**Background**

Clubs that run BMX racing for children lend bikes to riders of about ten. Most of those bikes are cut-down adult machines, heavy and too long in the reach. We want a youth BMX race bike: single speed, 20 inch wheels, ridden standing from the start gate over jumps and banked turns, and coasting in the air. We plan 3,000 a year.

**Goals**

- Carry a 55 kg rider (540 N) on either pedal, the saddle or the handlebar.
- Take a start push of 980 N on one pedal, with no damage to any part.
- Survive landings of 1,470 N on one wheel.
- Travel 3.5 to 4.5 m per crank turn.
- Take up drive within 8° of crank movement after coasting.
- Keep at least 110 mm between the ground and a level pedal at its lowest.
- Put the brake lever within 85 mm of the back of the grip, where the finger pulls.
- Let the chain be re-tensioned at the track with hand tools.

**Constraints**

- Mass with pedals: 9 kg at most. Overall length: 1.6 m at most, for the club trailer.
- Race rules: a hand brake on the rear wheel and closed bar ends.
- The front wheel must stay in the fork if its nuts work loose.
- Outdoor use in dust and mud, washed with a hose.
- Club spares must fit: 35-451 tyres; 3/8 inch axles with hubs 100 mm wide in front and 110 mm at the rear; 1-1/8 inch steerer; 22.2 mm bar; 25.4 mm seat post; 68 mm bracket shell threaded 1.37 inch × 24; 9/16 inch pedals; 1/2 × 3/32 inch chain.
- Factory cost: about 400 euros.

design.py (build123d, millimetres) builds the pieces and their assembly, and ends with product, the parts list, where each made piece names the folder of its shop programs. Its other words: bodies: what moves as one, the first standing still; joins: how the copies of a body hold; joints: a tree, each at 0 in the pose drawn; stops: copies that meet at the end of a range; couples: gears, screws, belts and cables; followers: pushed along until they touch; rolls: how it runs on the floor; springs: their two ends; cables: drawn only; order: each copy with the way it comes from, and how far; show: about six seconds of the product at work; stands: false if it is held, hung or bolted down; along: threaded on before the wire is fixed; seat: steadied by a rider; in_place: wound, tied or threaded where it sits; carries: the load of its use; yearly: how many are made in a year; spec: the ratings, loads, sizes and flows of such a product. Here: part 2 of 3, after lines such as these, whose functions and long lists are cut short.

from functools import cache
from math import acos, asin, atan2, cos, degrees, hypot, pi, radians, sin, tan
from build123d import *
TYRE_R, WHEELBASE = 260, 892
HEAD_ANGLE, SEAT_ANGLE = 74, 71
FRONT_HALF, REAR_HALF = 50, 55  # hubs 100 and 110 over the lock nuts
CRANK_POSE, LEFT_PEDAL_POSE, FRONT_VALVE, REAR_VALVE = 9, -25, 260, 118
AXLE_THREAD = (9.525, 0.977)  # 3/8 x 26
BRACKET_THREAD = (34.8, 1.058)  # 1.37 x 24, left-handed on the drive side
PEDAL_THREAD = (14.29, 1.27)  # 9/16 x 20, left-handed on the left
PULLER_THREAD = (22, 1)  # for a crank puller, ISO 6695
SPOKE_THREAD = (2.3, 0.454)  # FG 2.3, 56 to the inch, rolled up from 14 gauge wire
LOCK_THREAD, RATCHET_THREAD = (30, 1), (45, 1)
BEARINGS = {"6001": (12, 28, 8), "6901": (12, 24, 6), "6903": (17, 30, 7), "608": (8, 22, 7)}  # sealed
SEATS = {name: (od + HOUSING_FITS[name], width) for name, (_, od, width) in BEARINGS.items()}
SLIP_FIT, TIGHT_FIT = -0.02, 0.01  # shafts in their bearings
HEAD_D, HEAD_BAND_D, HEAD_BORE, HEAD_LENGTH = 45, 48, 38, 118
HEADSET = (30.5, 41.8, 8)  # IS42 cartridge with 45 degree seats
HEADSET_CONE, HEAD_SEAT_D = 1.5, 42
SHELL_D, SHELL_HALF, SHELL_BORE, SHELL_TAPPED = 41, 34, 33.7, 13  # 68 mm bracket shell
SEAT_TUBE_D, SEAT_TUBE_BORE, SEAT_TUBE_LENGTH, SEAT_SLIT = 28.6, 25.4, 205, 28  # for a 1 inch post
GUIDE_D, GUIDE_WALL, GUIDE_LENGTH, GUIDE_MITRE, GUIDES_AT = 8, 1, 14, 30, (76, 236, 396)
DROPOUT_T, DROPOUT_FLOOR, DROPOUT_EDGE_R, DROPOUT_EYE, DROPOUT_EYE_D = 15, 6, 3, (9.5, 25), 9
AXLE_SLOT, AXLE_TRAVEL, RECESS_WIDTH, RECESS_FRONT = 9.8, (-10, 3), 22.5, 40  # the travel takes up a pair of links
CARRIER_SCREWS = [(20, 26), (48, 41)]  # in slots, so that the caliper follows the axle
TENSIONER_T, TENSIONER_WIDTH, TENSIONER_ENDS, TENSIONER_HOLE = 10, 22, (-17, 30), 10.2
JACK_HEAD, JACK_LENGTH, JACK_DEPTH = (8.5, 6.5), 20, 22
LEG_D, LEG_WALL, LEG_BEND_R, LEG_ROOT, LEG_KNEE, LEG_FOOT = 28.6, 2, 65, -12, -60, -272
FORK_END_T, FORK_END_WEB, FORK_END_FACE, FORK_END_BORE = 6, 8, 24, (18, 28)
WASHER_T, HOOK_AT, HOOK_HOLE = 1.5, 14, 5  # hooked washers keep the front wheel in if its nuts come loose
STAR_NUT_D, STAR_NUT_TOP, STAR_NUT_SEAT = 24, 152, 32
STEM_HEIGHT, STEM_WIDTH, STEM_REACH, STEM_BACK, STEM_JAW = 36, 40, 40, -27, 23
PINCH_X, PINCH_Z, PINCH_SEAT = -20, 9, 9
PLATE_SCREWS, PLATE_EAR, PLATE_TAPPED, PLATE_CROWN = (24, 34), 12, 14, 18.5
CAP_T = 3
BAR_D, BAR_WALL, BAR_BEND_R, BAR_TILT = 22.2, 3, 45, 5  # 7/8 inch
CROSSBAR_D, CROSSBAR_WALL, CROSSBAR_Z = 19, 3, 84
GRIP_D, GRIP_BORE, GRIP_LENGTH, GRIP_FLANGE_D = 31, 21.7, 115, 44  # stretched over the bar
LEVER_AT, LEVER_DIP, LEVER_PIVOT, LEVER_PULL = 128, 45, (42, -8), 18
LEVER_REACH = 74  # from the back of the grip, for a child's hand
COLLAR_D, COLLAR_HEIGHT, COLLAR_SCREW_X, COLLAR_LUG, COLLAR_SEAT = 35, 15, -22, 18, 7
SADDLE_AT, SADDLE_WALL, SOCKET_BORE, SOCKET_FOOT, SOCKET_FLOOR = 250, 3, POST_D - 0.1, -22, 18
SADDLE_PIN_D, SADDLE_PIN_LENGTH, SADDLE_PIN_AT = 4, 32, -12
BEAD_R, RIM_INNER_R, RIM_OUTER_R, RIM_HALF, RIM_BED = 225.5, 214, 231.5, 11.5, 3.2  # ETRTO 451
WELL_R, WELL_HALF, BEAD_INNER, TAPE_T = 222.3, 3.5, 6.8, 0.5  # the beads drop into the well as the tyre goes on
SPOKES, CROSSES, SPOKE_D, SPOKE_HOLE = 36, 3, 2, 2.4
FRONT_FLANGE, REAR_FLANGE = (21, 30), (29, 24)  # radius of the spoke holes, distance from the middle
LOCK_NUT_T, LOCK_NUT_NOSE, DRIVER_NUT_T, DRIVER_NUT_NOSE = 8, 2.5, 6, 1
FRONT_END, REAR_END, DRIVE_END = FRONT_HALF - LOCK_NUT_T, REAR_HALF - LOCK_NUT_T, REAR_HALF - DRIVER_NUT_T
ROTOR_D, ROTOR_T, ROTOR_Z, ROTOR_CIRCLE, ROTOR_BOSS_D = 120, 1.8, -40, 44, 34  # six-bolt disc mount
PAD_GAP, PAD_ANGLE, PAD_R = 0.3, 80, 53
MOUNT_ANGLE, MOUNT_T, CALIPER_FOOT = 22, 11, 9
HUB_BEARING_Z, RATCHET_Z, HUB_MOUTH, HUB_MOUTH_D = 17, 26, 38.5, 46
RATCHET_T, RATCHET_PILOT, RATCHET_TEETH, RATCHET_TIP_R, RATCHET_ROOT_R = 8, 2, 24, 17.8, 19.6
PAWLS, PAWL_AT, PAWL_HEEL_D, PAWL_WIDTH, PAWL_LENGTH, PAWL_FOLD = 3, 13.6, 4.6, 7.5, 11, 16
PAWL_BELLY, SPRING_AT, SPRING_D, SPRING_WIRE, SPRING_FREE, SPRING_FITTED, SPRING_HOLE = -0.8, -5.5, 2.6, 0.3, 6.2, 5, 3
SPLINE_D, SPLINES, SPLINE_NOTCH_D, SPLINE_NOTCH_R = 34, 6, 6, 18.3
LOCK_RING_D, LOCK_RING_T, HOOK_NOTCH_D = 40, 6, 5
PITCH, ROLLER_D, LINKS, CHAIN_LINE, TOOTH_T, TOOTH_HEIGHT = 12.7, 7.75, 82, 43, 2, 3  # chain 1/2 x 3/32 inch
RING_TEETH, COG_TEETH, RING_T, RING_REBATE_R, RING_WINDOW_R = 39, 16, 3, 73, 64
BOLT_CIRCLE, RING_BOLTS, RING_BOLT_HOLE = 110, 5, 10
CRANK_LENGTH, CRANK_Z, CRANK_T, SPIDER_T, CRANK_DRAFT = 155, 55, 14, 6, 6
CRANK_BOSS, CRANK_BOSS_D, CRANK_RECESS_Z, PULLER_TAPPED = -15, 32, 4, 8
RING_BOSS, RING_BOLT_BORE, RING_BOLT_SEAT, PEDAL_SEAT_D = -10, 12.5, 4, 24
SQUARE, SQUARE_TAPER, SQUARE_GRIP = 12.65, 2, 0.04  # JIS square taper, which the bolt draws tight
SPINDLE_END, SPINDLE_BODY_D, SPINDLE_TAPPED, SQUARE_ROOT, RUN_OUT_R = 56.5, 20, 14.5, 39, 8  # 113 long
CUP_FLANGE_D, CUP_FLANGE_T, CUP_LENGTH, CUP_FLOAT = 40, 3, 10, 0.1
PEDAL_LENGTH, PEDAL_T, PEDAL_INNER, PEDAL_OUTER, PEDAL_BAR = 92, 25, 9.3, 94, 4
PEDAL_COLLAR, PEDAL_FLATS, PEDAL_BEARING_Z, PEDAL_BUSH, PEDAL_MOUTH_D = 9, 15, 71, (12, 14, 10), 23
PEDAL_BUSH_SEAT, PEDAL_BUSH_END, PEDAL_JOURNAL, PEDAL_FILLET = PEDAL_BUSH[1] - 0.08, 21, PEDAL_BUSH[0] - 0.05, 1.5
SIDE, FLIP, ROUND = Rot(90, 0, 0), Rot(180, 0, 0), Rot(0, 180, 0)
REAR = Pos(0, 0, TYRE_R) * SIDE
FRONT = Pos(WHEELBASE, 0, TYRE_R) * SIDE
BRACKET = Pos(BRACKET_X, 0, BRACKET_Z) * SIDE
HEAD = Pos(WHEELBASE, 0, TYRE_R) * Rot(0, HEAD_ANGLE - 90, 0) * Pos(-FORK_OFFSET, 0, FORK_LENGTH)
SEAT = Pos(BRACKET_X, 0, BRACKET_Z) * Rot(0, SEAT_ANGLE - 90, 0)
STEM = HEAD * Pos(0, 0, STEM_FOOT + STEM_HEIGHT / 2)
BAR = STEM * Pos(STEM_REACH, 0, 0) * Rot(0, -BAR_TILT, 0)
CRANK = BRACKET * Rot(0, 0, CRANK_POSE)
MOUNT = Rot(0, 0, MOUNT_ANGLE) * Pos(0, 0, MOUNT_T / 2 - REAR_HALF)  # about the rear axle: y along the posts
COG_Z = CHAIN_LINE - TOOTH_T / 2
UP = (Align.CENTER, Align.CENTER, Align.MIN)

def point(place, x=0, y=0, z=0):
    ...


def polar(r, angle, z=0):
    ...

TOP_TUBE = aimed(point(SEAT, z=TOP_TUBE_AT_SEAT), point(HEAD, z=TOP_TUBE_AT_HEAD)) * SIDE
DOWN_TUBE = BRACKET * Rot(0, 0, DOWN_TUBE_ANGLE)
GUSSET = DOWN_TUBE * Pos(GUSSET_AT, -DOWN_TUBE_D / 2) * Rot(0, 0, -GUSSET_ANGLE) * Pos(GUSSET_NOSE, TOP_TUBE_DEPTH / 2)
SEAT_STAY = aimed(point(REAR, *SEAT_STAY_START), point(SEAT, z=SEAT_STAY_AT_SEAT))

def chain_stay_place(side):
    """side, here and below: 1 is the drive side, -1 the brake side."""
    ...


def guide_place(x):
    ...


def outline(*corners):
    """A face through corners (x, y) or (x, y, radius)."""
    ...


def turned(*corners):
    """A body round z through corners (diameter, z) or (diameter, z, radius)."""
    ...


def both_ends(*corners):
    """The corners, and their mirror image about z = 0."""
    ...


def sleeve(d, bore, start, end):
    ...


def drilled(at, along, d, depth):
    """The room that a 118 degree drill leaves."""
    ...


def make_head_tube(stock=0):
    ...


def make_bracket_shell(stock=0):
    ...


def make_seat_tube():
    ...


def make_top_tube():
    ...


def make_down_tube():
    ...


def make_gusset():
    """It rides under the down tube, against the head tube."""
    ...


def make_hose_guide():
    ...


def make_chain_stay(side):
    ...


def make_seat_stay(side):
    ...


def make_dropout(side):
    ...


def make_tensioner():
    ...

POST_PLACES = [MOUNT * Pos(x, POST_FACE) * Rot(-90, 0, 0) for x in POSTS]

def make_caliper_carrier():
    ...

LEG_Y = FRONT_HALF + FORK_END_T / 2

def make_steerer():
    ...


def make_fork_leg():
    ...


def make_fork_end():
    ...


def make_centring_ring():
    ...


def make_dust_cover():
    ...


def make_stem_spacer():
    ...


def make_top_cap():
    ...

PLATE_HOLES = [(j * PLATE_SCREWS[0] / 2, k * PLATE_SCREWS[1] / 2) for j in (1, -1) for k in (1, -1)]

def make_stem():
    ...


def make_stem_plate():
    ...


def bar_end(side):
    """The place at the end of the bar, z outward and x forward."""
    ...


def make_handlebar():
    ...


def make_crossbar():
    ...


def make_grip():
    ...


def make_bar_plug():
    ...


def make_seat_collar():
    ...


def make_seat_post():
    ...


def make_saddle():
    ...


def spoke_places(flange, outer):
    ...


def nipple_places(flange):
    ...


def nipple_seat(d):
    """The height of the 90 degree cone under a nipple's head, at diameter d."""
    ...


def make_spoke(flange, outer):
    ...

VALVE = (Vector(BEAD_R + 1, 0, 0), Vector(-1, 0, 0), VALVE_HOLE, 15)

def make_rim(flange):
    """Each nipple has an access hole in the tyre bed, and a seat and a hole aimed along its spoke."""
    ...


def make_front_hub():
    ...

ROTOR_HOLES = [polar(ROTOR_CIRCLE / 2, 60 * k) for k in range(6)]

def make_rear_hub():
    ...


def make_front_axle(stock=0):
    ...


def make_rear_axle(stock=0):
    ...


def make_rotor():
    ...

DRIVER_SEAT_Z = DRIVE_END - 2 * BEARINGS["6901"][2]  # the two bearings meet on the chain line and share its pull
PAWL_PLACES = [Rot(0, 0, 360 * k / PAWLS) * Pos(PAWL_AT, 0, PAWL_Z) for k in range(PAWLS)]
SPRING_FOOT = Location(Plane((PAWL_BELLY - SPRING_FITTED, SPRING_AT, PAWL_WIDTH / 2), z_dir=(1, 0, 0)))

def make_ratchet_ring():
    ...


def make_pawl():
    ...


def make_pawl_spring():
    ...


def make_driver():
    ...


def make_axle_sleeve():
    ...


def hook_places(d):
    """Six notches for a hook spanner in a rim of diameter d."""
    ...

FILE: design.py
def make_lock_ring():
    with BuildPart() as ring:
        add(sleeve(LOCK_RING_D, LOCK_THREAD[0], 0, LOCK_RING_T))
        with Locations(*hook_places(LOCK_RING_D)):
            Hole(HOOK_NOTCH_D / 2)
    return ring.part


# ---------------------------------------------------------------- Drive
def pitch_r(teeth):
    return PITCH / 2 / sin(pi / teeth)


def tooth_gap(teeth):
    """A roller's seat and two flanks at 26 degrees, about the x axis."""
    r, seat, flank = pitch_r(teeth), ROLLER_D / 2 + 0.125, radians(26)
    apex = r - seat / sin(flank)
    return outline((apex, 0, seat), (apex + 17, -17 * tan(flank)), (apex + 17, 17 * tan(flank)))

def sprocket(teeth):
    with BuildSketch() as face:
        Circle(pitch_r(teeth) + TOOTH_HEIGHT)
        with PolarLocations(0, teeth):
            add(tooth_gap(teeth), mode=Mode.SUBTRACT)
    return face.sketch


def make_cog():
    with BuildSketch() as spline:
        Circle(SPLINE_D / 2 + 0.15)
        with PolarLocations(SPLINE_NOTCH_R, SPLINES):
            Circle(SPLINE_NOTCH_D / 2 - 0.15, mode=Mode.SUBTRACT)
    with BuildPart() as cog:
        with BuildSketch():
            add(sprocket(COG_TEETH))
            add(spline.sketch, mode=Mode.SUBTRACT)
        extrude(amount=TOOTH_T)
    return cog.part


RING_HOLES = [polar(BOLT_CIRCLE / 2, (k + 0.5) * 360 / RING_BOLTS) for k in range(RING_BOLTS)]


def chainring_window():
    with BuildSketch() as window:
        Circle(RING_WINDOW_R)
        with PolarLocations(BOLT_CIRCLE / 2 + 10, RING_BOLTS, 180 / RING_BOLTS):
            SlotCenterToCenter(20, 18, mode=Mode.SUBTRACT)
        fillet([v for v in window.vertices() if hypot(v.X, v.Y) > RING_WINDOW_R - 0.1 and abs(v.Y) > 0.1], 5)
    return window.sketch


def make_chainring():
    with BuildPart() as ring:
        with BuildSketch():
            add(sprocket(RING_TEETH))
            add(chainring_window(), mode=Mode.SUBTRACT)
            with Locations(*RING_HOLES):
                Circle(RING_BOLT_HOLE / 2, mode=Mode.SUBTRACT)
        extrude(amount=RING_T)
        add(sleeve(200, 2 * RING_REBATE_R, TOOTH_T, RING_T), mode=Mode.SUBTRACT)
    return ring.part


def crank_forging(spider, stock=0):
    """Flat on z = 0 but for its bosses; stock stands on the faces that are milled."""
    lean = 2 * tan(radians(CRANK_DRAFT))
    foot, ring = CRANK_BOSS - stock, RING_BOSS - stock
    with BuildPart() as crank:
        with BuildSketch():
            add(outline((-18.5, -18.5, 17), (-18.5, 18.5, 17), (45, 15, 200), (CRANK_LENGTH + 13, 13, 12.5), (CRANK_LENGTH + 13, -13, 12.5), (45, -15, 200)))
        extrude(amount=CRANK_T, taper=CRANK_DRAFT)
        fillet(crank.edges().group_by(Axis.Z)[-1], 3.5)
        add(turned((0, 1), (CRANK_BOSS_D + 4, 1), (CRANK_BOSS_D + 4, 0), (CRANK_BOSS_D, 0, 2), (CRANK_BOSS_D + lean * foot, foot, 1.5), (0, foot)))
        if spider:
            with BuildSketch() as star:
                with PolarLocations(BOLT_CIRCLE / 4, RING_BOLTS, 180 / RING_BOLTS):
                    SlotCenterToCenter(BOLT_CIRCLE / 2, 19)
                fillet([v for v in star.vertices() if hypot(v.X, v.Y) < 25], 12)
            arms = extrude(amount=SPIDER_T, taper=CRANK_DRAFT, mode=Mode.PRIVATE)
            add(arms.fillet(2, arms.edges().group_by(Axis.Z)[-1]))
            with Locations(*RING_HOLES):
                add(turned((0, 0), (18, 0), (18 + lean * ring, ring, 1), (0, ring)))
    return crank.part


def half_square(z):
    """From the spindle's axis to a flat of its taper, at z from the middle of the bike."""
    return SQUARE / 2 + (SPINDLE_END - z) * tan(radians(SQUARE_TAPER))


def make_crank(spider):
    hole, (d, pitch) = 2 * half_square(CRANK_Z + CRANK_BOSS) - SQUARE_GRIP, PULLER_THREAD
    with BuildPart() as crank:
        add(crank_forging(spider))
        with BuildSketch(Plane.XY.offset(CRANK_BOSS)):
            Rectangle(hole, hole)
        extrude(amount=CRANK_T - CRANK_BOSS, taper=SQUARE_TAPER, mode=Mode.SUBTRACT)
        with Locations((0, 0, CRANK_T)):
            CounterBoreHole((d - pitch) / 2, d / 2, PULLER_TAPPED, CRANK_T - CRANK_RECESS_Z)
        with Locations((CRANK_LENGTH, 0, CRANK_T)):
            CounterBoreHole(PEDAL_THREAD[0] / 2, PEDAL_SEAT_D / 2, 1)
        if spider:
            with Locations((0, 0, SPIDER_T)), Locations(*RING_HOLES):
                CounterBoreHole(RING_BOLT_HOLE / 2, RING_BOLT_BORE / 2, SPIDER_T - RING_BOLT_SEAT)
    return crank.part


def spindle_body(stock=0):
    bore, _, width = BEARINGS["6903"]
    seat = bore + TIGHT_FIT + 2 * stock
    return turned(*both_ends((SPINDLE_BODY_D, SHELL_HALF - width), (seat, SHELL_HALF - width), (seat, SPINDLE_END - 1 - stock), (bore - 2, SPINDLE_END), (0, SPINDLE_END)))


def make_spindle():
    with BuildPart() as spindle:
        add(spindle_body())
        with BuildSketch(Plane.XZ):
            with BuildLine():
                flat = Line((half_square(SPINDLE_END), SPINDLE_END), (half_square(SQUARE_ROOT), SQUARE_ROOT))
                run_out = JernArc(flat @ 1, flat % 1, RUN_OUT_R, 60)
                Polyline(run_out @ 1, ((run_out @ 1).X, SPINDLE_END), flat @ 0)
            make_face()
        cutter = extrude(amount=SPINDLE_BODY_D, both=True, mode=Mode.PRIVATE)
        with PolarLocations(0, 4):
            flats = add(cutter, mode=Mode.SUBTRACT)
        ends = [flats, add(drilled((0, 0, SPINDLE_END), (0, 0, -1), 8, SPINDLE_TAPPED + 2), mode=Mode.SUBTRACT)]
        mirror(ends, about=Plane.XY, mode=Mode.SUBTRACT)
    return spindle.part


def cup_body():
    d, od = BRACKET_THREAD[0], SEATS["6903"][0]
    return turned((od, -CUP_LENGTH), (d - 1.4, -CUP_LENGTH), (d, 0.7 - CUP_LENGTH), (d, -2), (d - 1.6, -2), (d - 1.6, 0), (CUP_FLANGE_D, 0), (CUP_FLANGE_D, CUP_FLANGE_T),
                  (18, CUP_FLANGE_T), (18, 0.6), (25, 0.6), (25, CUP_FLOAT), (od, CUP_FLOAT))


def make_bracket_cup():
    with BuildPart() as cup:
        add(cup_body())
        with Locations(*hook_places(CUP_FLANGE_D)):
            Hole(HOOK_NOTCH_D / 2)
    return cup.part


def pedal_axle_body(stock=0):
    """The loaded corners on both sides of the collar are round."""
    d, journal, (bore, _, width), z = PEDAL_THREAD[0], PEDAL_JOURNAL + 2 * stock, BEARINGS["608"], PEDAL_BEARING_Z
    seat = bore + SLIP_FIT + 2 * stock
    return turned((0, -12.5), (d - 2, -12.5), (d, -11.5), (d, -3), (d - 1.6, -2, 1), (d - 1.6, 0, 1), (18, 0), (18, PEDAL_COLLAR), (journal, PEDAL_COLLAR, PEDAL_FILLET), (journal, PEDAL_BUSH_END + 1),
                  (10, z), (seat, z), (seat, z + width - 0.3), (4.7, z + width - 0.3), (4.7, z + width + 1.2), (6, z + width + 1.2), (6, z + width + 8.3), (5, z + width + 8.8), (0, z + width + 8.8))


def make_pedal_axle():
    with BuildPart() as spindle:
        add(pedal_axle_body())
        with GridLocations(PEDAL_FLATS + 10, 0, 2, 1):
            Box(10, 20, PEDAL_COLLAR, align=UP, mode=Mode.SUBTRACT)
    return spindle.part


def pedal_bores(stock=0):
    """The bore from the crank's side and the bore from outside; the axle's collar and nut shut bush and bearing in."""
    width, z = BEARINGS["608"][2], PEDAL_BEARING_Z
    bush, od = PEDAL_BUSH_SEAT - 2 * stock, SEATS["608"][0] - 2 * stock
    return (turned((0, PEDAL_INNER), (bush, PEDAL_INNER), (bush, PEDAL_BUSH_END), (13, PEDAL_BUSH_END), (12.6, z - 4), (0, z - 4)),
            turned((0, z - 4), (16, z - 4), (16.5, z), (od, z), (od, z + width), (PEDAL_MOUTH_D - 0.5, z + width), (PEDAL_MOUTH_D, PEDAL_OUTER - 6), (PEDAL_MOUTH_D, PEDAL_OUTER), (0, PEDAL_OUTER)))


def pedal_platform():
    half, middle, bar = PEDAL_LENGTH / 2, (PEDAL_INNER + PEDAL_OUTER) / 2, PEDAL_BAR
    with BuildPart() as pedal:
        with BuildSketch(Plane.XZ):
            add(outline((0, PEDAL_INNER + 1), (22, PEDAL_INNER + 1, 10), (half, 24, 8), (half, 82, 8), (30, PEDAL_OUTER - 1, 10), (0, PEDAL_OUTER - 1)))
            add(outline((2, PEDAL_INNER + 1 + bar, 1), (21, PEDAL_INNER + 1 + bar, 6), (half - bar, 26.3, 4), (half - bar, middle - bar / 2, 2), (2, middle - bar / 2, 1)), mode=Mode.SUBTRACT)
            add(outline((2, middle + bar / 2, 1), (half - bar, middle + bar / 2, 2), (half - bar, 80, 4), (28.8, PEDAL_OUTER - 1 - bar, 6), (2, PEDAL_OUTER - 1 - bar, 1)), mode=Mode.SUBTRACT)
            mirror(about=Plane.YZ)
        extrude(amount=PEDAL_T / 2, taper=2)
        with Locations(Plane.XZ.offset(PEDAL_T / 2)), Locations(*[(k * x, z) for k in (1, -1) for x, z in ((half - 2, 32), (half - 2, middle), (half - 2, 74), (20, PEDAL_OUTER - 3), (16, PEDAL_INNER + 3))]):
            Cone(1.5, 1, 2, align=UP)
        mirror(about=Plane.XZ)
        add(turned((0, PEDAL_INNER), (15, PEDAL_INNER), (20, PEDAL_INNER + 0.4), (20, 22), (19, 65), (28, 69), (28, PEDAL_OUTER - 0.4), (24, PEDAL_OUTER), (0, PEDAL_OUTER)))
    return pedal.part


def make_pedal():
    with BuildPart() as pedal:
        add(pedal_platform())
        add(pedal_bores(), mode=Mode.SUBTRACT)
    return pedal.part


def make_pedal_cap():
    d = PEDAL_MOUTH_D
    return turned((0, 0), (d - 3.2, 0), (d - 3, -5), (d - 0.6, -5), (d + 0.6, -3.5), (d + 0.6, -1.5), (d - 0.3, -1), (d - 0.1, 0), (d + 3, 0), (d + 2.7, 1.6, 0.8), (0, 1.6))

@cache
def chain_pins():
    """The pins about the rear axle, clockwise from the top of the chainring, and the angle of one on the cog."""
    centre, big, small = point(REAR.inverse() * BRACKET), pitch_r(RING_TEETH), pitch_r(COG_TEETH)
    slope, spread = degrees(atan2(centre.Y, centre.X)), degrees(asin((big - small) / centre.length))
    top, bottom = slope + 90 + spread, slope - 90 - spread
    on_ring = [a for k in range(RING_TEETH, -RING_TEETH, -1) if bottom <= (a := CRANK_POSE + 360 * k / RING_TEETH) <= top]
    run = (centre + polar(big, top) - polar(small, top)).length / PITCH - (1 - (top - on_ring[0]) * RING_TEETH / 360)
    first = top + (1 - run % 1) * 360 / COG_TEETH
    on_cog = [a for k in range(COG_TEETH, -1, -1) if (a := first + 360 * k / COG_TEETH) <= bottom + 360]
    ring, cog = [centre + polar(big, a) for a in on_ring], [polar(small, a) for a in on_cog]
    upper = [polar(small, top) + polar(PITCH * (run % 1 + k), top - 90) for k in range(int(run) + 1)]
    count = LINKS - len(ring) - len(cog) - len(upper)
    return [*ring, *[ring[-1] + (cog[0] - ring[-1]) * (k / (count + 1)) for k in range(1, count + 1)], *cog, *upper], first


# ---------------------------------------------------------------- Bought parts
def make_chain():
    pins = chain_pins()[0]
    with BuildSketch() as plate:
        Rectangle(PITCH, 6)
        with GridLocations(PITCH, 0, 2, 1):
            Circle(4.2)
    links = [Location(Plane((a + b) / 2, x_dir=b - a, z_dir=(0, 0, 1))) for a, b in zip(pins, pins[1:] + pins[:1])]
    with BuildPart() as chain:
        for z, places in ((1.2, links[::2]), (-2.2, links[::2]), (2.3, links[1::2]), (-3.3, links[1::2])):
            with BuildSketch(Plane.XY.offset(z)), Locations(*places):
                add(plate.sketch)
        extrude(amount=1)
        with Locations(*pins):
            add(turned(*both_ends((ROLLER_D, 1.2), (3.6, 1.2), (3.6, 3.7), (0, 3.7))))
    return chain.part

def tyre_room(wall=0):
    """The section of the room inside the tyre."""
    with BuildSketch() as room:
        with Locations((TYRE_R - 16.6, 0)):
            Circle(14.4 - wall)
        add(outline(*both_ends((BEAD_R + 10, BEAD_INNER - wall), (BEAD_R + TAPE_T + 0.4 * wall, BEAD_INNER - wall), (WELL_R + TAPE_T + wall, WELL_HALF - 0.4 * wall))))
    return room.sketch


def make_tyre():  # smooth tread
    with BuildPart() as tyre:
        with BuildSketch(Plane.XZ):
            with BuildLine():
                ThreePointArc((RIM_OUTER_R, RIM_HALF), (TYRE_R, 0), (RIM_OUTER_R, -RIM_HALF))
                Polyline(*both_ends((RIM_OUTER_R, RIM_HALF), (RIM_OUTER_R, 9), (BEAD_R, 9), (BEAD_R, BEAD_INNER), (BEAD_R + 1, BEAD_INNER)))
            make_face()
            add(tyre_room(), mode=Mode.SUBTRACT)
        revolve(axis=Axis.Z)
    return tyre.part


def make_inner_tube():
    with BuildPart() as tube:
        with BuildSketch(Plane.XZ):
            add(tyre_room())
            add(tyre_room(0.9), mode=Mode.SUBTRACT)
        revolve(axis=Axis.Z)
        with Locations(Plane.YZ):
            add(turned((0, 180), (4, 180), (6, 184), (6, WELL_R + 1), (0, WELL_R + 1)))
    return tube.part


def make_rim_tape():
    with BuildPart() as tape:
        bed = both_ends((2 * BEAD_R, BEAD_INNER), (2 * WELL_R, WELL_HALF))
        add(turned(*bed, *[(d + 2 * TAPE_T, z) for d, z in reversed(bed)]))
        add(drilled(*VALVE), mode=Mode.SUBTRACT)
    return tape.part


def make_nipple():
    return with_flats(turned((SPOKE_THREAD[0], 0.6), (6.4, 0.6), *[(d, nipple_seat(d)) for d in (6.4, 4)], (4, -11.4), (SPOKE_THREAD[0], -11.4)), 3.25, -11.4, -6, sides=4)


def bearing_ring(name, outer):
    bore, od, width = BEARINGS[name]
    track = bore + 0.32 * (od - bore)
    return sleeve(od, track + 0.4, 0, width) if outer else sleeve(track, bore, 0, width)


def headset_ring(outer):
    (bore, od, width), c = HEADSET, HEADSET_CONE
    if outer:
        return turned((38.6, 0), (od, 0), (od, width - c), (od - 2 * c, width), (34.2, width), (34.2, 5.05), (38.6, 2.85))
    return turned((bore + 2 * c, 0), (38.2, 0), (38.2, 3), (33.8, 5.2), (33.8, width), (bore, width), (bore, c))


def socket_screw(head, d, length, key):
    """A head through the given corners, a shank to -length, and a hexagon socket."""
    top = head[-1][1]
    with BuildPart() as screw:
        add(turned((0, -length), (d - 1.2, -length), (d, 0.6 - length), *head, (0, top)))
        with BuildSketch(Plane.XY.offset(top)):
            RegularPolygon(key / 2, 6, major_radius=False)
        extrude(amount=-0.45 * d, mode=Mode.SUBTRACT)
    return screw.part


def cap_screw(d, length):
    head = {5: 8.5, 6: 10}[d]
    return socket_screw([(d, 0), (head, 0), (head, 0.9 * d), (0.9 * head, d)], d, length, d - 1)


def button_screw(d, length):
    head = {5: 9.5, 6: 10.5}[d]
    return socket_screw([(d, 0), (head, 0), (head, 0.4), (0.85 * head, 0.3 * d), (0.5 * head, 0.55 * d)], d, length, d - 2)


def with_flats(body, flats, start, end, sides=6):
    """The body with spanner flats from start to end."""
    with BuildPart() as nut:
        add(body)
        with BuildSketch(Plane.XY.offset(start)):
            Circle(flats)
            RegularPolygon(flats / 2, sides, major_radius=False, mode=Mode.SUBTRACT)
        extrude(amount=end - start, mode=Mode.SUBTRACT)
    return nut.part


def make_lock_nut(height, nose):
    d = AXLE_THREAD[0]
    return with_flats(turned((d, 0), (14.5, 0), (14.5, nose), (19, nose), (19, height), (d, height)), 17, nose, height)


def make_track_nut():
    d = AXLE_THREAD[0]
    return with_flats(turned((d, 0), (21, 0), (21, 2), (17.2, 3), (17.2, 10), (15, 11), (d, 11)), 15, 3, 11)


def make_safety_washer():
    with BuildPart() as washer:
        with BuildSketch():
            Circle(10.5)
            Rectangle(3.5, HOOK_AT + WASHER_T / 2, align=(Align.CENTER, Align.MIN))
            Circle(AXLE_SLOT / 2, mode=Mode.SUBTRACT)
        extrude(amount=WASHER_T)
        with BuildSketch(), Locations((0, HOOK_AT)):
            Rectangle(3.5, WASHER_T)
        extrude(amount=-4)
    return washer.part


def make_jack_screw():
    """A 2 mm pin in the cross holes turns it from the open side of the recess."""
    d, height = JACK_HEAD
    with BuildPart() as screw:
        add(turned((0, -JACK_LENGTH), (5, -JACK_LENGTH), (5, 0), (d, 0), (d, height, 1), (0, height)))
        with Locations(*[Location((0, 0, 2.5), turn) for turn in ((90, 0, 0), (0, 90, 0))]):
            Cylinder(1, d + 1, mode=Mode.SUBTRACT)
    return screw.part


def make_star_nut():
    d = STAR_NUT_D + 0.04
    return turned((6, 0), (d, 0), (d, -1), (10, -3), (10, -8), (d, -7), (d, -8), (10, -10), (10, -12), (6, -12))


def make_lever_body():
    """About the bar: x forward, z toward the bar's end."""
    x, z = LEVER_PIVOT
    with BuildPart() as body:
        Cylinder(15, 14)
        with BuildSketch(Plane.XZ):
            add(outline((10, -7), (24, -12, 4), (26, -42, 4), (46, -42, 4), (x + 8, z + 7, 6), (10, 7)))
        extrude(amount=9, both=True)
        with Locations((35, 11, -27)):
            Box(17, 6, 26)  # reservoir
        with Locations((35, 0, -48)):
            Cylinder(4.5, 14)  # hose nut
        with Locations((x + 4, 0, z + 6)):
            Box(30, 8.4, 28, mode=Mode.SUBTRACT)
        with Locations(Location((x, 0, z), (90, 0, 0))):
            Cylinder(2.5, 19)
        Hole(BAR_D / 2)
    return body.part


def make_lever_blade():
    (x, z), face = LEVER_PIVOT, LEVER_REACH - GRIP_D / 2
    with BuildPart() as blade:
        with BuildSketch(Plane.XZ):
            add(outline((x - 6, z - 6, 5), (x + 12, z - 6, 8), (face, 8, 20), (face, 60, 20), (82, 80, 2), (78, 85, 2), (face - 6, 63, 20), (face - 8, z + 9, 5), (x - 6, z + 6, 5)))
            with Locations(LEVER_PIVOT):
                Circle(2.55, mode=Mode.SUBTRACT)
        extrude(amount=4, both=True)
    return blade.part


def pad_place(side):
    return Rot(0, 0, PAD_ANGLE) * Pos(PAD_R, 0, ROTOR_Z - ROTOR_T / 2) * (Rot() if side > 0 else FLIP) * Pos(0, 0, ROTOR_T / 2 + PAD_GAP)


def make_brake_pad():
    with BuildPart() as pad:
        Box(13, 24, 3.5, align=UP)
        Cylinder(6, 8, align=UP)
    return pad.part


def make_caliper():
    """Its slotted feet centre it on the rotor, which leaves to the rear under its bridge."""
    middle = ROTOR_Z - ROTOR_T / 2
    with BuildPart() as caliper:
        with BuildSketch(Plane.XY.offset(middle)), Locations(Rot(0, 0, MOUNT_ANGLE)):
            add(outline((3, 42, 3), (23, 30, 8), (43, 30, 8), (63, 42, 3), (63, 61, 6), (23, 62, 8), (16, 71, 5), (3, 71, 6)))
        extrude(amount=12, both=True)
        fillet(caliper.edges().filter_by(Plane.XY), 2)
        for post, toward in zip(POST_PLACES, (2, -2)):
            with BuildSketch(Plane(post)):
                with Locations((toward, 0)):
                    RectangleRounded(16, 10, 1)
                SlotCenterToCenter(1.6, 6.4, rotation=90, mode=Mode.SUBTRACT)
        extrude(amount=CALIPER_FOOT)
        with BuildSketch(Plane.XY.offset(middle)):
            SlotCenterPoint((-ROTOR_D / 2, 0), (0, 0), ROTOR_D + 4)
        extrude(amount=2.5, both=True, mode=Mode.SUBTRACT)
        for side in (1, -1):
            with Locations(pad_place(side)):
                Box(13.4, 24.4, 3.5, align=UP, mode=Mode.SUBTRACT)
                Cylinder(6.03, 8, align=UP, mode=Mode.SUBTRACT)
    return caliper.part


FRONT_WHEEL, REAR_WHEEL = FRONT * Rot(0, 0, FRONT_VALVE), REAR * Rot(0, 0, REAR_VALVE)
DRIVER = REAR * Rot(0, 0, chain_pins()[1])
ARMS = [CRANK * turn * Pos(0, 0, CRANK_Z) for turn in (Rot(), ROUND)]
PEDALS = [arm * Pos(CRANK_LENGTH, 0, CRANK_T - 1) * Rot(0, 0, pose) for arm, pose in zip(ARMS, (0, LEFT_PEDAL_POSE))]
LEVER = bar_end(1) * Pos(0, 0, -LEVER_AT) * Rot(0, 0, -LEVER_DIP)
SADDLE = SEAT * Pos(0, 0, SADDLE_AT)
COLLAR = SEAT * Pos(0, 0, SEAT_TUBE_LENGTH - COLLAR_HEIGHT)

if __name__ == "__main__":
    ends = (Rot(), FLIP)
    wheels = (FRONT_WHEEL, REAR_WHEEL)
    hub_bearings = [*[FRONT * e * Pos(0, 0, FRONT_END - BEARINGS["6001"][2]) for e in ends], REAR * Pos(0, 0, HUB_BEARING_Z), REAR * Pos(0, 0, -REAR_END)]
    driver_bearings = [REAR * Pos(0, 0, DRIVER_SEAT_Z + k * BEARINGS["6901"][2]) for k in (0, 1)]
    bracket_bearings = [BRACKET * e * Pos(0, 0, SHELL_HALF - BEARINGS["6903"][2]) for e in ends]
    pedal_bearings = [p * Pos(0, 0, PEDAL_BEARING_Z) for p in PEDALS]
    headsets = [HEAD, HEAD * Pos(0, 0, HEAD_LENGTH) * FLIP]
    tensioners = [REAR * e * Pos(0, 0, REAR_HALF + DROPOUT_FLOOR) for e in ends]
    carrier_seats = [REAR * Pos(*at, -REAR_HALF - DROPOUT_T) * FLIP for at in CARRIER_SCREWS]
    caliper_seats = [REAR * post * Pos(0, 0, CALIPER_FOOT) for post in POST_PLACES]
    washers = [FRONT * Rot(0, 0, 90 - HEAD_ANGLE) * e * Pos(0, 0, FRONT_HALF + FORK_END_T) for e in (Rot(), ROUND)]
    ring_bolts = [ARMS[0] * Pos(at) for at in RING_HOLES]

    def copies(piece, places):
        return [place * piece for place in places]

    assembly = Compound(children=[
        BRACKET * make_bracket_shell(),  # Bracket shell-1
        SEAT * make_seat_tube(),  # Seat tube-1
        HEAD * make_head_tube(),  # Head tube-1
        TOP_TUBE * make_top_tube(),  # Top tube-1
        DOWN_TUBE * make_down_tube(),  # Down tube-1
        GUSSET * make_gusset(),  # Gusset-1
        *copies(make_hose_guide(), map(guide_place, GUIDES_AT)),  # Hose guide
        chain_stay_place(1) * make_chain_stay(1),  # Chain stay right-1
        chain_stay_place(-1) * make_chain_stay(-1),  # Chain stay left-1
        SEAT_STAY * make_seat_stay(1),  # Seat stay right-1
        SEAT_STAY * make_seat_stay(-1),  # Seat stay left-1
        REAR * Pos(0, 0, REAR_HALF) * make_dropout(1),  # Dropout right-1
        REAR * Pos(0, 0, -REAR_HALF) * make_dropout(-1),  # Dropout left-1
        *copies(make_tensioner(), tensioners),  # Tensioner
        *copies(make_jack_screw(), [t * Pos(RECESS_FRONT - JACK_HEAD[1], 0, TENSIONER_T / 2) * Rot(0, 90, 0) for t in tensioners]),  # Jack screw
        HEAD * make_steerer(),  # Steerer-1
        *copies(make_fork_leg(), [HEAD * Rot(0, 0, 180), HEAD]),  # Fork leg
        *copies(make_fork_end(), [HEAD * Pos(0, y, LEG_FOOT) * SIDE for y in (-LEG_Y, LEG_Y)]),  # Fork end
        *copies(headset_ring(True), headsets),  # Headset outer ring
        *copies(headset_ring(False), headsets),  # Headset inner ring
        HEAD * make_centring_ring(),  # Centring ring-1
        HEAD * make_dust_cover(),  # Dust cover-1
        HEAD * make_stem_spacer(),  # Stem spacer-1
        HEAD * Pos(0, 0, STAR_NUT_TOP) * make_star_nut(),  # Star nut-1
        STEM * make_stem(),  # Stem-1
        STEM * Pos(0, 0, STEM_HEIGHT / 2) * make_top_cap(),  # Top cap-1
        STEM * Pos(0, 0, STEM_HEIGHT / 2 + CAP_T - 0.03) * socket_screw([(6, -3.72), (13.44, 0)], 6, 35, 4),  # Preload screw-1
        *copies(cap_screw(5, 20), [STEM * Pos(PINCH_X, PINCH_SEAT, k * PINCH_Z) * Rot(-90, 0, 0) for k in (1, -1)]),  # Pinch screw
        STEM * Pos(STEM_REACH, 0, 0) * make_stem_plate(),  # Stem plate-1
        *copies(cap_screw(6, 25), [STEM * Pos(STEM_REACH + PLATE_EAR, y, z) * Rot(0, 90, 0) for y, z in PLATE_HOLES]),  # Plate screw
        BAR * make_handlebar(),  # Handlebar-1
        BAR * Pos(0, 0, CROSSBAR_Z) * make_crossbar(),  # Crossbar-1
        *copies(make_grip(), map(bar_end, (1, -1))),  # Grip
        *copies(make_bar_plug(), map(bar_end, (1, -1))),  # Bar plug
        LEVER * make_lever_body(),  # Lever body-1
        LEVER * make_lever_blade(),  # Lever blade-1
        REAR * MOUNT * make_caliper_carrier(),  # Caliper carrier-1
        *copies(button_screw(6, 25), [seat * Pos(0, 0, 1.6) for seat in carrier_seats]),  # Carrier screw
        REAR * make_caliper(),  # Caliper-1
        *copies(make_brake_pad(), [REAR * pad_place(k) for k in (1, -1)]),  # Brake pad
        *copies(sleeve(12, 6.4, 0, 1.6), caliper_seats + carrier_seats),  # Caliper washer
        *copies(cap_screw(6, 20), [seat * Pos(0, 0, 1.6) for seat in caliper_seats]),  # Caliper screw
        COLLAR * make_seat_collar(),  # Seat collar-1
        COLLAR * Pos(COLLAR_SCREW_X, COLLAR_SEAT, COLLAR_HEIGHT / 2) * Rot(-90, 0, 0) * cap_screw(5, 16),  # Collar screw-1
        SADDLE * Pos(0, 0, SOCKET_FLOOR) * make_seat_post(),  # Seat post-1
        SADDLE * SIDE * make_saddle(),  # Saddle-1
        SADDLE * Pos(0, 0, SADDLE_PIN_AT) * SIDE * sleeve(SADDLE_PIN_D + 0.04, SADDLE_PIN_D - 1.6, -SADDLE_PIN_LENGTH / 2, SADDLE_PIN_LENGTH / 2),  # Saddle pin-1
        FRONT_WHEEL * make_front_hub(),  # Front hub-1
        REAR_WHEEL * make_rear_hub(),  # Rear hub-1
        FRONT_WHEEL * make_rim(FRONT_FLANGE),  # Front rim-1
        REAR_WHEEL * make_rim(REAR_FLANGE),  # Rear rim-1
        *copies(make_rim_tape(), wheels),  # Rim tape
        *copies(make_inner_tube(), wheels),  # Inner tube
        *copies(make_tyre(), wheels),  # Tyre
        *copies(make_spoke(FRONT_FLANGE, True), [FRONT_WHEEL * p for p in spoke_places(FRONT_FLANGE, True)]),  # Front outer spoke
        *copies(make_spoke(FRONT_FLANGE, False), [FRONT_WHEEL * p for p in spoke_places(FRONT_FLANGE, False)]),  # Front inner spoke
        *copies(make_spoke(REAR_FLANGE, True), [REAR_WHEEL * p for p in spoke_places(REAR_FLANGE, True)]),  # Rear outer spoke
        *copies(make_spoke(REAR_FLANGE, False), [REAR_WHEEL * p for p in spoke_places(REAR_FLANGE, False)]),  # Rear inner spoke
        *copies(make_nipple(), [w * p for w, flange in zip(wheels, (FRONT_FLANGE, REAR_FLANGE)) for p in nipple_places(flange)]),  # Nipple
        FRONT * make_front_axle(),  # Front axle-1
        REAR * make_rear_axle(),  # Rear axle-1
        *copies(bearing_ring("6001", True), hub_bearings),  # Hub outer ring
        *copies(bearing_ring("6001", False), hub_bearings),  # Hub inner ring
        *copies(make_lock_nut(LOCK_NUT_T, LOCK_NUT_NOSE), [*[FRONT * e * Pos(0, 0, FRONT_END) for e in ends], REAR * FLIP * Pos(0, 0, REAR_END)]),  # Lock nut
        REAR * Pos(0, 0, DRIVE_END) * make_lock_nut(DRIVER_NUT_T, DRIVER_NUT_NOSE),  # Driver lock nut-1
        *copies(make_safety_washer(), washers),  # Safety washer
        *copies(make_track_nut(), [*[w * Pos(0, 0, WASHER_T) for w in washers], *[t * Pos(0, 0, TENSIONER_T) for t in tensioners]]),  # Track nut
        REAR_WHEEL * Pos(0, 0, ROTOR_Z - ROTOR_T) * make_rotor(),  # Rotor-1

        *copies(button_screw(5, 10), [REAR_WHEEL * Pos(at) * Pos(0, 0, ROTOR_Z - ROTOR_T) * FLIP for at in ROTOR_HOLES]),  # Rotor screw
        DRIVER * Pos(0, 0, RATCHET_Z) * make_ratchet_ring(),  # Ratchet ring-1
        DRIVER * make_driver(),  # Driver-1
        *copies(make_pawl(), [DRIVER * p for p in PAWL_PLACES]),  # Pawl
        *copies(make_pawl_spring(), [DRIVER * p * SPRING_FOOT for p in PAWL_PLACES]),  # Pawl spring
        *copies(bearing_ring("6901", True), driver_bearings),  # Driver outer ring
        *copies(bearing_ring("6901", False), driver_bearings),  # Driver inner ring
        REAR * make_axle_sleeve(),  # Axle sleeve-1
        DRIVER * Pos(0, 0, COG_Z) * make_cog(),  # Cog-1
        DRIVER * Pos(0, 0, COG_Z + TOOTH_T) * make_lock_ring(),  # Lock ring-1
        REAR * Pos(0, 0, CHAIN_LINE) * make_chain(),  # Chain-1
        BRACKET * Pos(0, 0, SHELL_HALF) * make_bracket_cup(),  # Bracket cup right-1
        BRACKET * FLIP * Pos(0, 0, SHELL_HALF) * make_bracket_cup(),  # Bracket cup left-1
        *copies(bearing_ring("6903", True), bracket_bearings),  # Bracket outer ring
        *copies(bearing_ring("6903", False), bracket_bearings),  # Bracket inner ring
        CRANK * make_spindle(),  # Spindle-1
        ARMS[0] * make_crank(True),  # Crank right-1

        ARMS[1] * make_crank(False),  # Crank left-1
        *copies(socket_screw([(8, 0), (18, 0), (18, 4.5), (16, 5.5)], 8, 15, 8), [arm * Pos(0, 0, CRANK_RECESS_Z) for arm in ARMS]),  # Crank bolt
        CRANK * Pos(0, 0, COG_Z) * make_chainring(),  # Chainring-1
        *copies(socket_screw([(8, 0), (12, 0), (12, 1.5), (11, 2)], 8, 16, 5), [p * Pos(0, 0, RING_BOLT_SEAT) for p in ring_bolts]),  # Chainring bolt
        *copies(turned((8, -1.2), (12, -1.2), (12, 0), (9.9, 0), (9.9, 10), (8, 10)) - Box(2, 12, 2.4).translate((0, 0, -1.4)), [p * Pos(0, 0, RING_BOSS - RING_T) for p in ring_bolts]),  # Chainring nut
        PEDALS[0] * make_pedal_axle(),  # Pedal axle right-1
        PEDALS[1] * make_pedal_axle(),  # Pedal axle left-1
        *copies(make_pedal(), PEDALS),  # Pedal
        *copies(sleeve(PEDAL_BUSH[1], PEDAL_BUSH[0], PEDAL_BUSH_END - PEDAL_BUSH[2], PEDAL_BUSH_END), PEDALS),  # Pedal bush
        *copies(bearing_ring("608", True), pedal_bearings),  # Pedal outer ring
        *copies(bearing_ring("608", False), pedal_bearings),  # Pedal inner ring
        *copies(with_flats(turned((6, 0), (10, 0), (11.5, 0.5), (11.5, 5.2), (9, 5.2), (7.6, 7), (6, 7)), 10, 0, 5.2),
                [p * Pos(0, 0, BEARINGS["608"][2]) for p in pedal_bearings]),  # Pedal nut
        *copies(make_pedal_cap(), [p * Pos(0, 0, PEDAL_OUTER) for p in PEDALS]),  # Pedal cap
    ])


# ---------------------------------------------------------------- The product
ALLOY, SHAFT_STEEL, CASE_STEEL = "aluminium 6061-T6", "alloy steel 42CrMo4", "case-hardening steel 16MnCr5"
PINK, BLACK, ANODISED, BLACK_STEEL = "#e6289b paint", "black paint", "#202022 anodised aluminium", "blackened steel"
BRAKE = "hydraulic disc brake set: post-mount caliper, short-reach lever with return spring and reach screw"
UPWARD, LEFT, RIGHT = (0, 0, 1), (0, 1, 0), (0, -1, 0)


def made(material, finish, *names, **more):
    return {name: {"folder": name.lower().replace(" ", "_"), "material": material, "finish": finish, **more} for name in names}


def thread(size, start, end, male, x=0, left=False):
    return {"threads": [{"male": male, "d": size[0], "pitch": size[1], "from": [x, 0, start], "to": [x, 0, end], "left": left}]}


def bought(what, finish, material, grams, **more):
    return {"bought": what, "finish": finish, "material": material, "grams": grams, **more}


def way(place, x=0, y=0, z=0):
    return point(place, x, y, z) - place.position


def each(name, *numbers):
    return [f"{name}-{n}" for n in numbers]


def put(names, along=UPWARD, travel=60):
    return {"put": [names] if isinstance(names, str) else names, "from": along, "travel": travel}


def group(name, *steps):
    return {"group": name, "steps": steps}


def hinge(name, on, place, **more):
    return {"name": name, "type": "hinge", "on": on, "moves": name, "at": place.position, "axis": way(place, z=-1), **more}


def bearing(name, n):
    return [f"{name} outer ring-{n}", f"{name} inner ring-{n}"]


def spokes(name):
    return [f"{name} {kind} spoke-{k + 1}" for kind in ("inner", "outer") for k in range(SPOKES // 2)]


def wheel(name, n):
    """The copies that turn with wheel n."""
    return [f"{name} hub-1", f"{name} rim-1", *spokes(name), *each("Nipple", *range((n - 1) * SPOKES + 1, n * SPOKES + 1)), *each("Hub outer ring", 2 * n - 1, 2 * n),
            *[f"{piece}-{n}" for piece in ("Rim tape", "Inner tube", "Tyre")]]


def wheel_steps(name, n, place, flange):
    return [put(f"{name} hub-1"), put(f"{name} rim-1", LEFT, 100), {"put": spokes(name), "in_place": "threaded"},
            *[put(f"Nipple-{(n - 1) * SPOKES + k + 1}", way(place * p, z=1), 30) for k, p in enumerate(nipple_places(flange))],
            *[{"put": [f"{piece}-{n}"], "in_place": "opened"} for piece in ("Rim tape", "Inner tube", "Tyre")],  # levered over the rim
            put(bearing("Hub", 2 * n), LEFT), put(f"{name} axle-1", RIGHT, 200), put(bearing("Hub", 2 * n - 1), RIGHT, 100), put(f"Lock nut-{n + 1}", LEFT)]


def pedal(n):
    return [f"{piece}-{n}" for piece in ("Pedal", "Pedal bush", "Pedal outer ring", "Pedal cap")]


def pedal_steps(n, side, out):
    return [put(f"Pedal axle {side}-1", out), group(f"{side} pedal", put(f"Pedal-{n}"), put(f"Pedal bush-{n}", -Vector(out))), put(f"@{side} pedal", out, 100),
            put(bearing("Pedal", n), out), put(f"Pedal nut-{n}", out), put(f"Pedal cap-{n}", out)]


def hose(body, place, at, along):
    return [body, point(place, *at), way(place, *along)]


SIDES = (("right", 1, RIGHT), ("left", -1, LEFT))
STEER_UP, STEER_DOWN, STEER_FORWARD, SEAT_UP = way(HEAD, z=1), way(HEAD, z=-1), way(HEAD, x=1), way(SEAT, z=1)
POSTS_UP = way(REAR * MOUNT, y=1)
FRAME_WELDS = [(a, b) for a, mates in (
    ("Seat tube-1", ("Bracket shell-1",)), ("Top tube-1", ("Seat tube-1", "Head tube-1", *each("Hose guide", 1, 2, 3))),
    ("Down tube-1", ("Bracket shell-1", "Seat tube-1", "Head tube-1")), ("Gusset-1", ("Down tube-1", "Head tube-1")),
    *[(f"{stay} stay {side}-1", (mate, f"Dropout {side}-1")) for side, *_ in SIDES for stay, mate in (("Chain", "Bracket shell-1"), ("Seat", "Seat tube-1"))]) for b in mates]
OTHER_WELDS = [("Crossbar-1", "Handlebar-1"), *[(f"Fork leg-{n}", mate) for n in (1, 2) for mate in ("Steerer-1", f"Fork end-{n}")]]
# The star nut bites with sprung teeth, drawn as plain cones; grips, plugs and caps hold by their own stretch
PRESSED = [("Star nut-1", "Steerer-1"), ("Seat post-1", "Saddle-1"), ("Saddle pin-1", "Seat post-1"), *[(f"Crank {side}-1", "Spindle-1") for side, *_ in SIDES],
           *[pair for n in (1, 2) for pair in (
               (f"Grip-{n}", "Handlebar-1"), (f"Bar plug-{n}", "Handlebar-1"), (f"Hub outer ring-{n}", "Front hub-1"), (f"Hub outer ring-{n + 2}", "Rear hub-1"),
               (f"Driver outer ring-{n}", "Driver-1"), (f"Bracket inner ring-{n}", "Spindle-1"),
               (f"Pedal bush-{n}", f"Pedal-{n}"), (f"Pedal outer ring-{n}", f"Pedal-{n}"), (f"Pedal cap-{n}", f"Pedal-{n}"))]]
# The lever's band is drawn without its slit and screw
CLAMPED = [("Stem-1", "Steerer-1"), ("Stem-1", "Handlebar-1"), ("Stem plate-1", "Handlebar-1"), ("Lever body-1", "Handlebar-1"),
           ("Seat collar-1", "Seat tube-1"), ("Seat tube-1", "Seat post-1")]

product = {
    "name": "Youth BMX race bike",
    "yearly": 3000,
    "stands": False,
    "seat": "Saddle-1",
    # Frame, fork, bar and rims are formed and welded, then solution treated, straightened and aged to T6
    "pieces": {
        **made(ALLOY, PINK, "Bracket shell", "Seat tube", "Head tube", "Top tube", "Down tube", "Gusset", "Hose guide", *[f"{p} {s}" for p in ("Chain stay", "Seat stay", "Dropout") for s, *_ in SIDES]),
        **made(ALLOY, BLACK, "Steerer", "Fork leg", "Fork end", "Handlebar", "Crossbar"),
        **made(ALLOY, ANODISED, "Dust cover", "Stem spacer", "Top cap", "Stem", "Stem plate", "Seat collar", "Seat post", "Caliper carrier", "Front hub", "Front rim", "Rear rim"),
        **made(ALLOY, ANODISED, "Rear hub", **thread(RATCHET_THREAD, RATCHET_Z + RATCHET_PILOT - 0.5, RATCHET_Z + RATCHET_T, False)),
        **made(ALLOY, "aluminium", "Tensioner", "Centring ring", "Axle sleeve"),
        **made("aluminium 7075-T6", ANODISED, "Chainring"),
        **made(SHAFT_STEEL, BLACK_STEEL, "Front axle", "Rear axle", "Spindle"),
        **made(CASE_STEEL, "steel", "Cog", "Driver"),
        **made(CASE_STEEL, "steel", "Ratchet ring", **thread(RATCHET_THREAD, RATCHET_PILOT, RATCHET_T, True)),
        **made("sintered steel", "steel", "Pawl"),
        **made("stainless steel 304", BLACK_STEEL, *[f"{w} {k} spoke" for w in ("Front", "Rear") for k in ("inner", "outer")], flexible=True),  # hard-drawn wire under 900 N
        **made("stainless steel 420", "stainless steel", "Rotor"),
        **made("spring steel", "steel", "Pawl spring"),
        **made("PA6-GF30", "#2b2b2e plastic", "Pedal"),
        **made("PP-GF30", "#3a3c42 plastic", "Saddle"),
        **made("TPE", "black rubber", "Grip", "Bar plug", "Pedal cap"),
        **made(ALLOY, ANODISED, "Lock ring", **thread(LOCK_THREAD, 0, LOCK_RING_T, False)),
        **{name: piece for side, k, _ in SIDES for name, piece in {
            **made(ALLOY, ANODISED, f"Bracket cup {side}", **thread(BRACKET_THREAD, -CUP_LENGTH, -2, True, left=k > 0)),
            **made(ALLOY, ANODISED, f"Crank {side}", threads=[*thread(PEDAL_THREAD, 0, CRANK_T - 1, False, CRANK_LENGTH, k < 0)["threads"],
                                                              *thread(PULLER_THREAD, CRANK_T - PULLER_TAPPED, CRANK_T, False)["threads"]]),
            **made(SHAFT_STEEL, BLACK_STEEL, f"Pedal axle {side}", **thread(PEDAL_THREAD, -12.5, -3, True, left=k < 0))}.items()},
        **{f"{place} {ring} ring": {"bought": f"BEARING {size}"} for place, size in (("Hub", 6001), ("Driver", 6901), ("Bracket", 6903), ("Pedal", 608)) for ring in ("inner", "outer")},
        **{f"Headset {ring} ring": bought("headset cartridge bearing 41.8 x 30.5 x 8, 45/45", "steel", "steel", 14) for ring in ("inner", "outer")},
        "Jack screw": bought("capstan screw DIN 404 M5 x 20 with locking patch", "stainless steel", "stainless steel", 5, **thread((5, 0.8), -JACK_LENGTH, 0, True)),
        "Preload screw": {"bought": "ISO10642 M6x35", "finish": BLACK_STEEL},
        "Pinch screw": {"bought": "ISO4762 M5x20", "finish": BLACK_STEEL},
        "Plate screw": {"bought": "ISO4762 M6x25", "finish": BLACK_STEEL},
        "Collar screw": {"bought": "ISO4762 M5x16", "finish": BLACK_STEEL},
        "Caliper washer": {"bought": "ISO7089 M6"},
        "Caliper screw": {"bought": "ISO4762 M6x20", "finish": BLACK_STEEL},  # with a thread-locking patch
        "Carrier screw": {"bought": "ISO7380 M6x25"},  # with a thread-locking patch
        "Rotor screw": {"bought": "ISO7380 M5x10"},  # with a thread-locking patch
        "Saddle pin": bought("spring pin ISO 8752 4 x 32", BLACK_STEEL, "spring steel", 2),  # without its slit
        "Safety washer": bought("hooked safety washer for a 3/8 inch axle", BLACK_STEEL, "steel", 4),
        "Pedal nut": {"bought": "ISO10511 M6"},
        "Star nut": bought("star nut 1-1/8 inch, M6", "zinc steel", "steel", 10, **thread((6, 1), -12, 0, False)),
        "Lock nut": bought("hub lock nut 3/8 x 26", BLACK_STEEL, "steel", 9, **thread(AXLE_THREAD, 0, LOCK_NUT_T, False)),
        "Driver lock nut": bought("thin hub lock nut 3/8 x 26", BLACK_STEEL, "steel", 8, **thread(AXLE_THREAD, 0, DRIVER_NUT_T, False)),
        "Track nut": bought("serrated flange axle nut 3/8 x 26", BLACK_STEEL, "steel", 14, **thread(AXLE_THREAD, 0, 11, False)),
        "Crank bolt": bought("flanged crank bolt M8 x 1 x 15 with locking patch", "zinc steel", "steel", 14, **thread((8, 1), -15, 0, True)),
        "Chainring bolt": bought("chainring bolt M8 x 0.75 x 16 with locking patch", "zinc steel", "steel", 6, **thread((8, 0.75), -16, 0, True)),
        "Chainring nut": bought("chainring sleeve nut M8 x 0.75 x 10", "zinc steel", "steel", 2, **thread((8, 0.75), 0, 10, False)),
        "Nipple": bought("spoke nipple 14 gauge x 12", BLACK_STEEL, "brass", 1, **thread(SPOKE_THREAD, -8, 0, False)),
        "Pedal bush": bought("plain bush 12 x 14 x 10", "bronze", "sintered bronze", 3),
        "Chain": bought(f"bicycle chain 1/2 x 3/32 inch, {LINKS} links", "steel", "steel", 230),
        "Tyre": bought("tyre 35-451, 5 bar", "#303032 rubber", "rubber", 320),
        "Inner tube": bought("inner tube 451 with Presta valve", "black rubber", "rubber", 90),
        "Rim tape": bought("self-adhesive woven high-pressure rim tape 16 wide, 8 bar", "black fabric", "fabric", 10),
        "Lever body": bought(BRAKE, BLACK, "aluminium", 65),
        "Lever blade": bought(BRAKE, "#45464a paint", "aluminium", 20),
        "Caliper": bought(BRAKE, BLACK, "aluminium", 120),
        "Brake pad": bought(BRAKE, BLACK_STEEL, "steel", 10),
    },
    "bodies": {
        "frame": ["Bracket shell-1"],
        "steering": [*[f"{p}-1" for p in ("Steerer", "Centring ring", "Dust cover", "Stem spacer", "Star nut", "Stem", "Top cap", "Preload screw", "Stem plate",
                                          "Handlebar", "Crossbar", "Lever body", "Front axle")], *each("Plate screw", 1, 2, 3, 4),
                     *[f"{p}-{n}" for p in ("Fork leg", "Fork end", "Headset inner ring", "Pinch screw", "Grip", "Bar plug", "Hub inner ring", "Lock nut", "Safety washer", "Track nut") for n in (1, 2)]],
        "front wheel": wheel("Front", 1),
        "rear wheel": [*wheel("Rear", 2), "Ratchet ring-1", "Rotor-1", *each("Rotor screw", *range(1, 7))],
        "driver": ["Driver-1", "Cog-1", "Lock ring-1", *each("Driver outer ring", 1, 2), *each("Pawl spring", 1, 2, 3)],
        **{f"pawl {n}": [f"Pawl-{n}"] for n in (1, 2, 3)},
        "cranks": ["Spindle-1", "Chainring-1", *[f"{p} {s}-1" for p in ("Crank", "Pedal axle") for s, *_ in SIDES],
                   *[f"{p}-{n}" for p in ("Crank bolt", "Bracket inner ring", "Pedal inner ring", "Pedal nut") for n in (1, 2)],
                   *[f"Chainring {p}-{n + 1}" for p in ("bolt", "nut") for n in range(RING_BOLTS)]],
        "right pedal": pedal(1),
        "left pedal": pedal(2),
        "lever": ["Lever blade-1"],
        **{f"pad {n}": [f"Brake pad-{n}"] for n in (1, 2)},
    },
    "joins": [[*pair, kind] for kind, pairs in (("weld", FRAME_WELDS + OTHER_WELDS), ("press", PRESSED), ("clamp", CLAMPED)) for pair in pairs],  # welds: TIG
    "joints": [
        hinge("steering", "frame", HEAD * FLIP, holds_by="hand"),  # nothing but the hose ends its turn, past 90 degrees each way
        hinge("front wheel", "steering", FRONT),
        hinge("cranks", "frame", BRACKET),
        hinge("right pedal", "cranks", PEDALS[0]),
        hinge("left pedal", "cranks", PEDALS[1]),
        hinge("driver", "frame", REAR),
        # The hub runs on the axle. It overruns the driver without end, and the pawls stop it backward at every tooth
        hinge("rear wheel", "driver", REAR, range=[0, 360]),
        *[hinge(f"pawl {k + 1}", "driver", DRIVER * p, range=[0, PAWL_FOLD]) for k, p in enumerate(PAWL_PLACES)],
        hinge("lever", "steering", LEVER * Pos(LEVER_PIVOT[0], 0, LEVER_PIVOT[1]) * Rot(-90, 0, 0), range=[0, LEVER_PULL], holds_by="hand"),
        *[{"name": f"pad {n}", "type": "slide", "on": "frame", "moves": f"pad {n}", "at": point(REAR * pad_place(k)), "axis": way(REAR * pad_place(k), z=-1),
           "range": [0, PAD_GAP]} for n, k in ((1, 1), (2, -1))],
    ],
    "stops": [{"joint": "rear wheel", "at": 0, "between": ["Ratchet ring-1", "Pawl-1"]},
              *[{"joint": f"pad {n}", "at": at, "between": [f"Brake pad-{n}", stop]} for n in (1, 2) for at, stop in ((0, "Caliper-1"), (PAD_GAP, "Rotor-1"))]],
    "couples": [{"follows": "driver", "drive": "cranks", "ratio": RING_TEETH / COG_TEETH, "between": ["Cog-1", "Chainring-1"], "belt": "Chain-1"},
                # Oil in the hose pushes the pads, and nothing pulls
                *[{"follows": f"pad {n}", "drive": "lever", "ratio": PAD_GAP / LEVER_PULL, "cable": True} for n in (1, 2)]],
    "followers": [{"joint": f"pawl {n}", "between": [f"Pawl-{n}", "Ratchet ring-1"], "toward": -1} for n in (1, 2, 3)],
    "springs": [{"copy": f"Pawl spring-{k + 1}", "from": ["driver", point(DRIVER * p * SPRING_FOOT)], "to": [f"pawl {k + 1}", point(DRIVER * p * SPRING_FOOT, z=SPRING_FITTED)]}
                for k, p in enumerate(PAWL_PLACES)],
    "rolls": {"along": [1, 0, 0], "wheels": [["front wheel", "Tyre-1"], ["driver", "Tyre-2"]], "driven_by": "driver"},
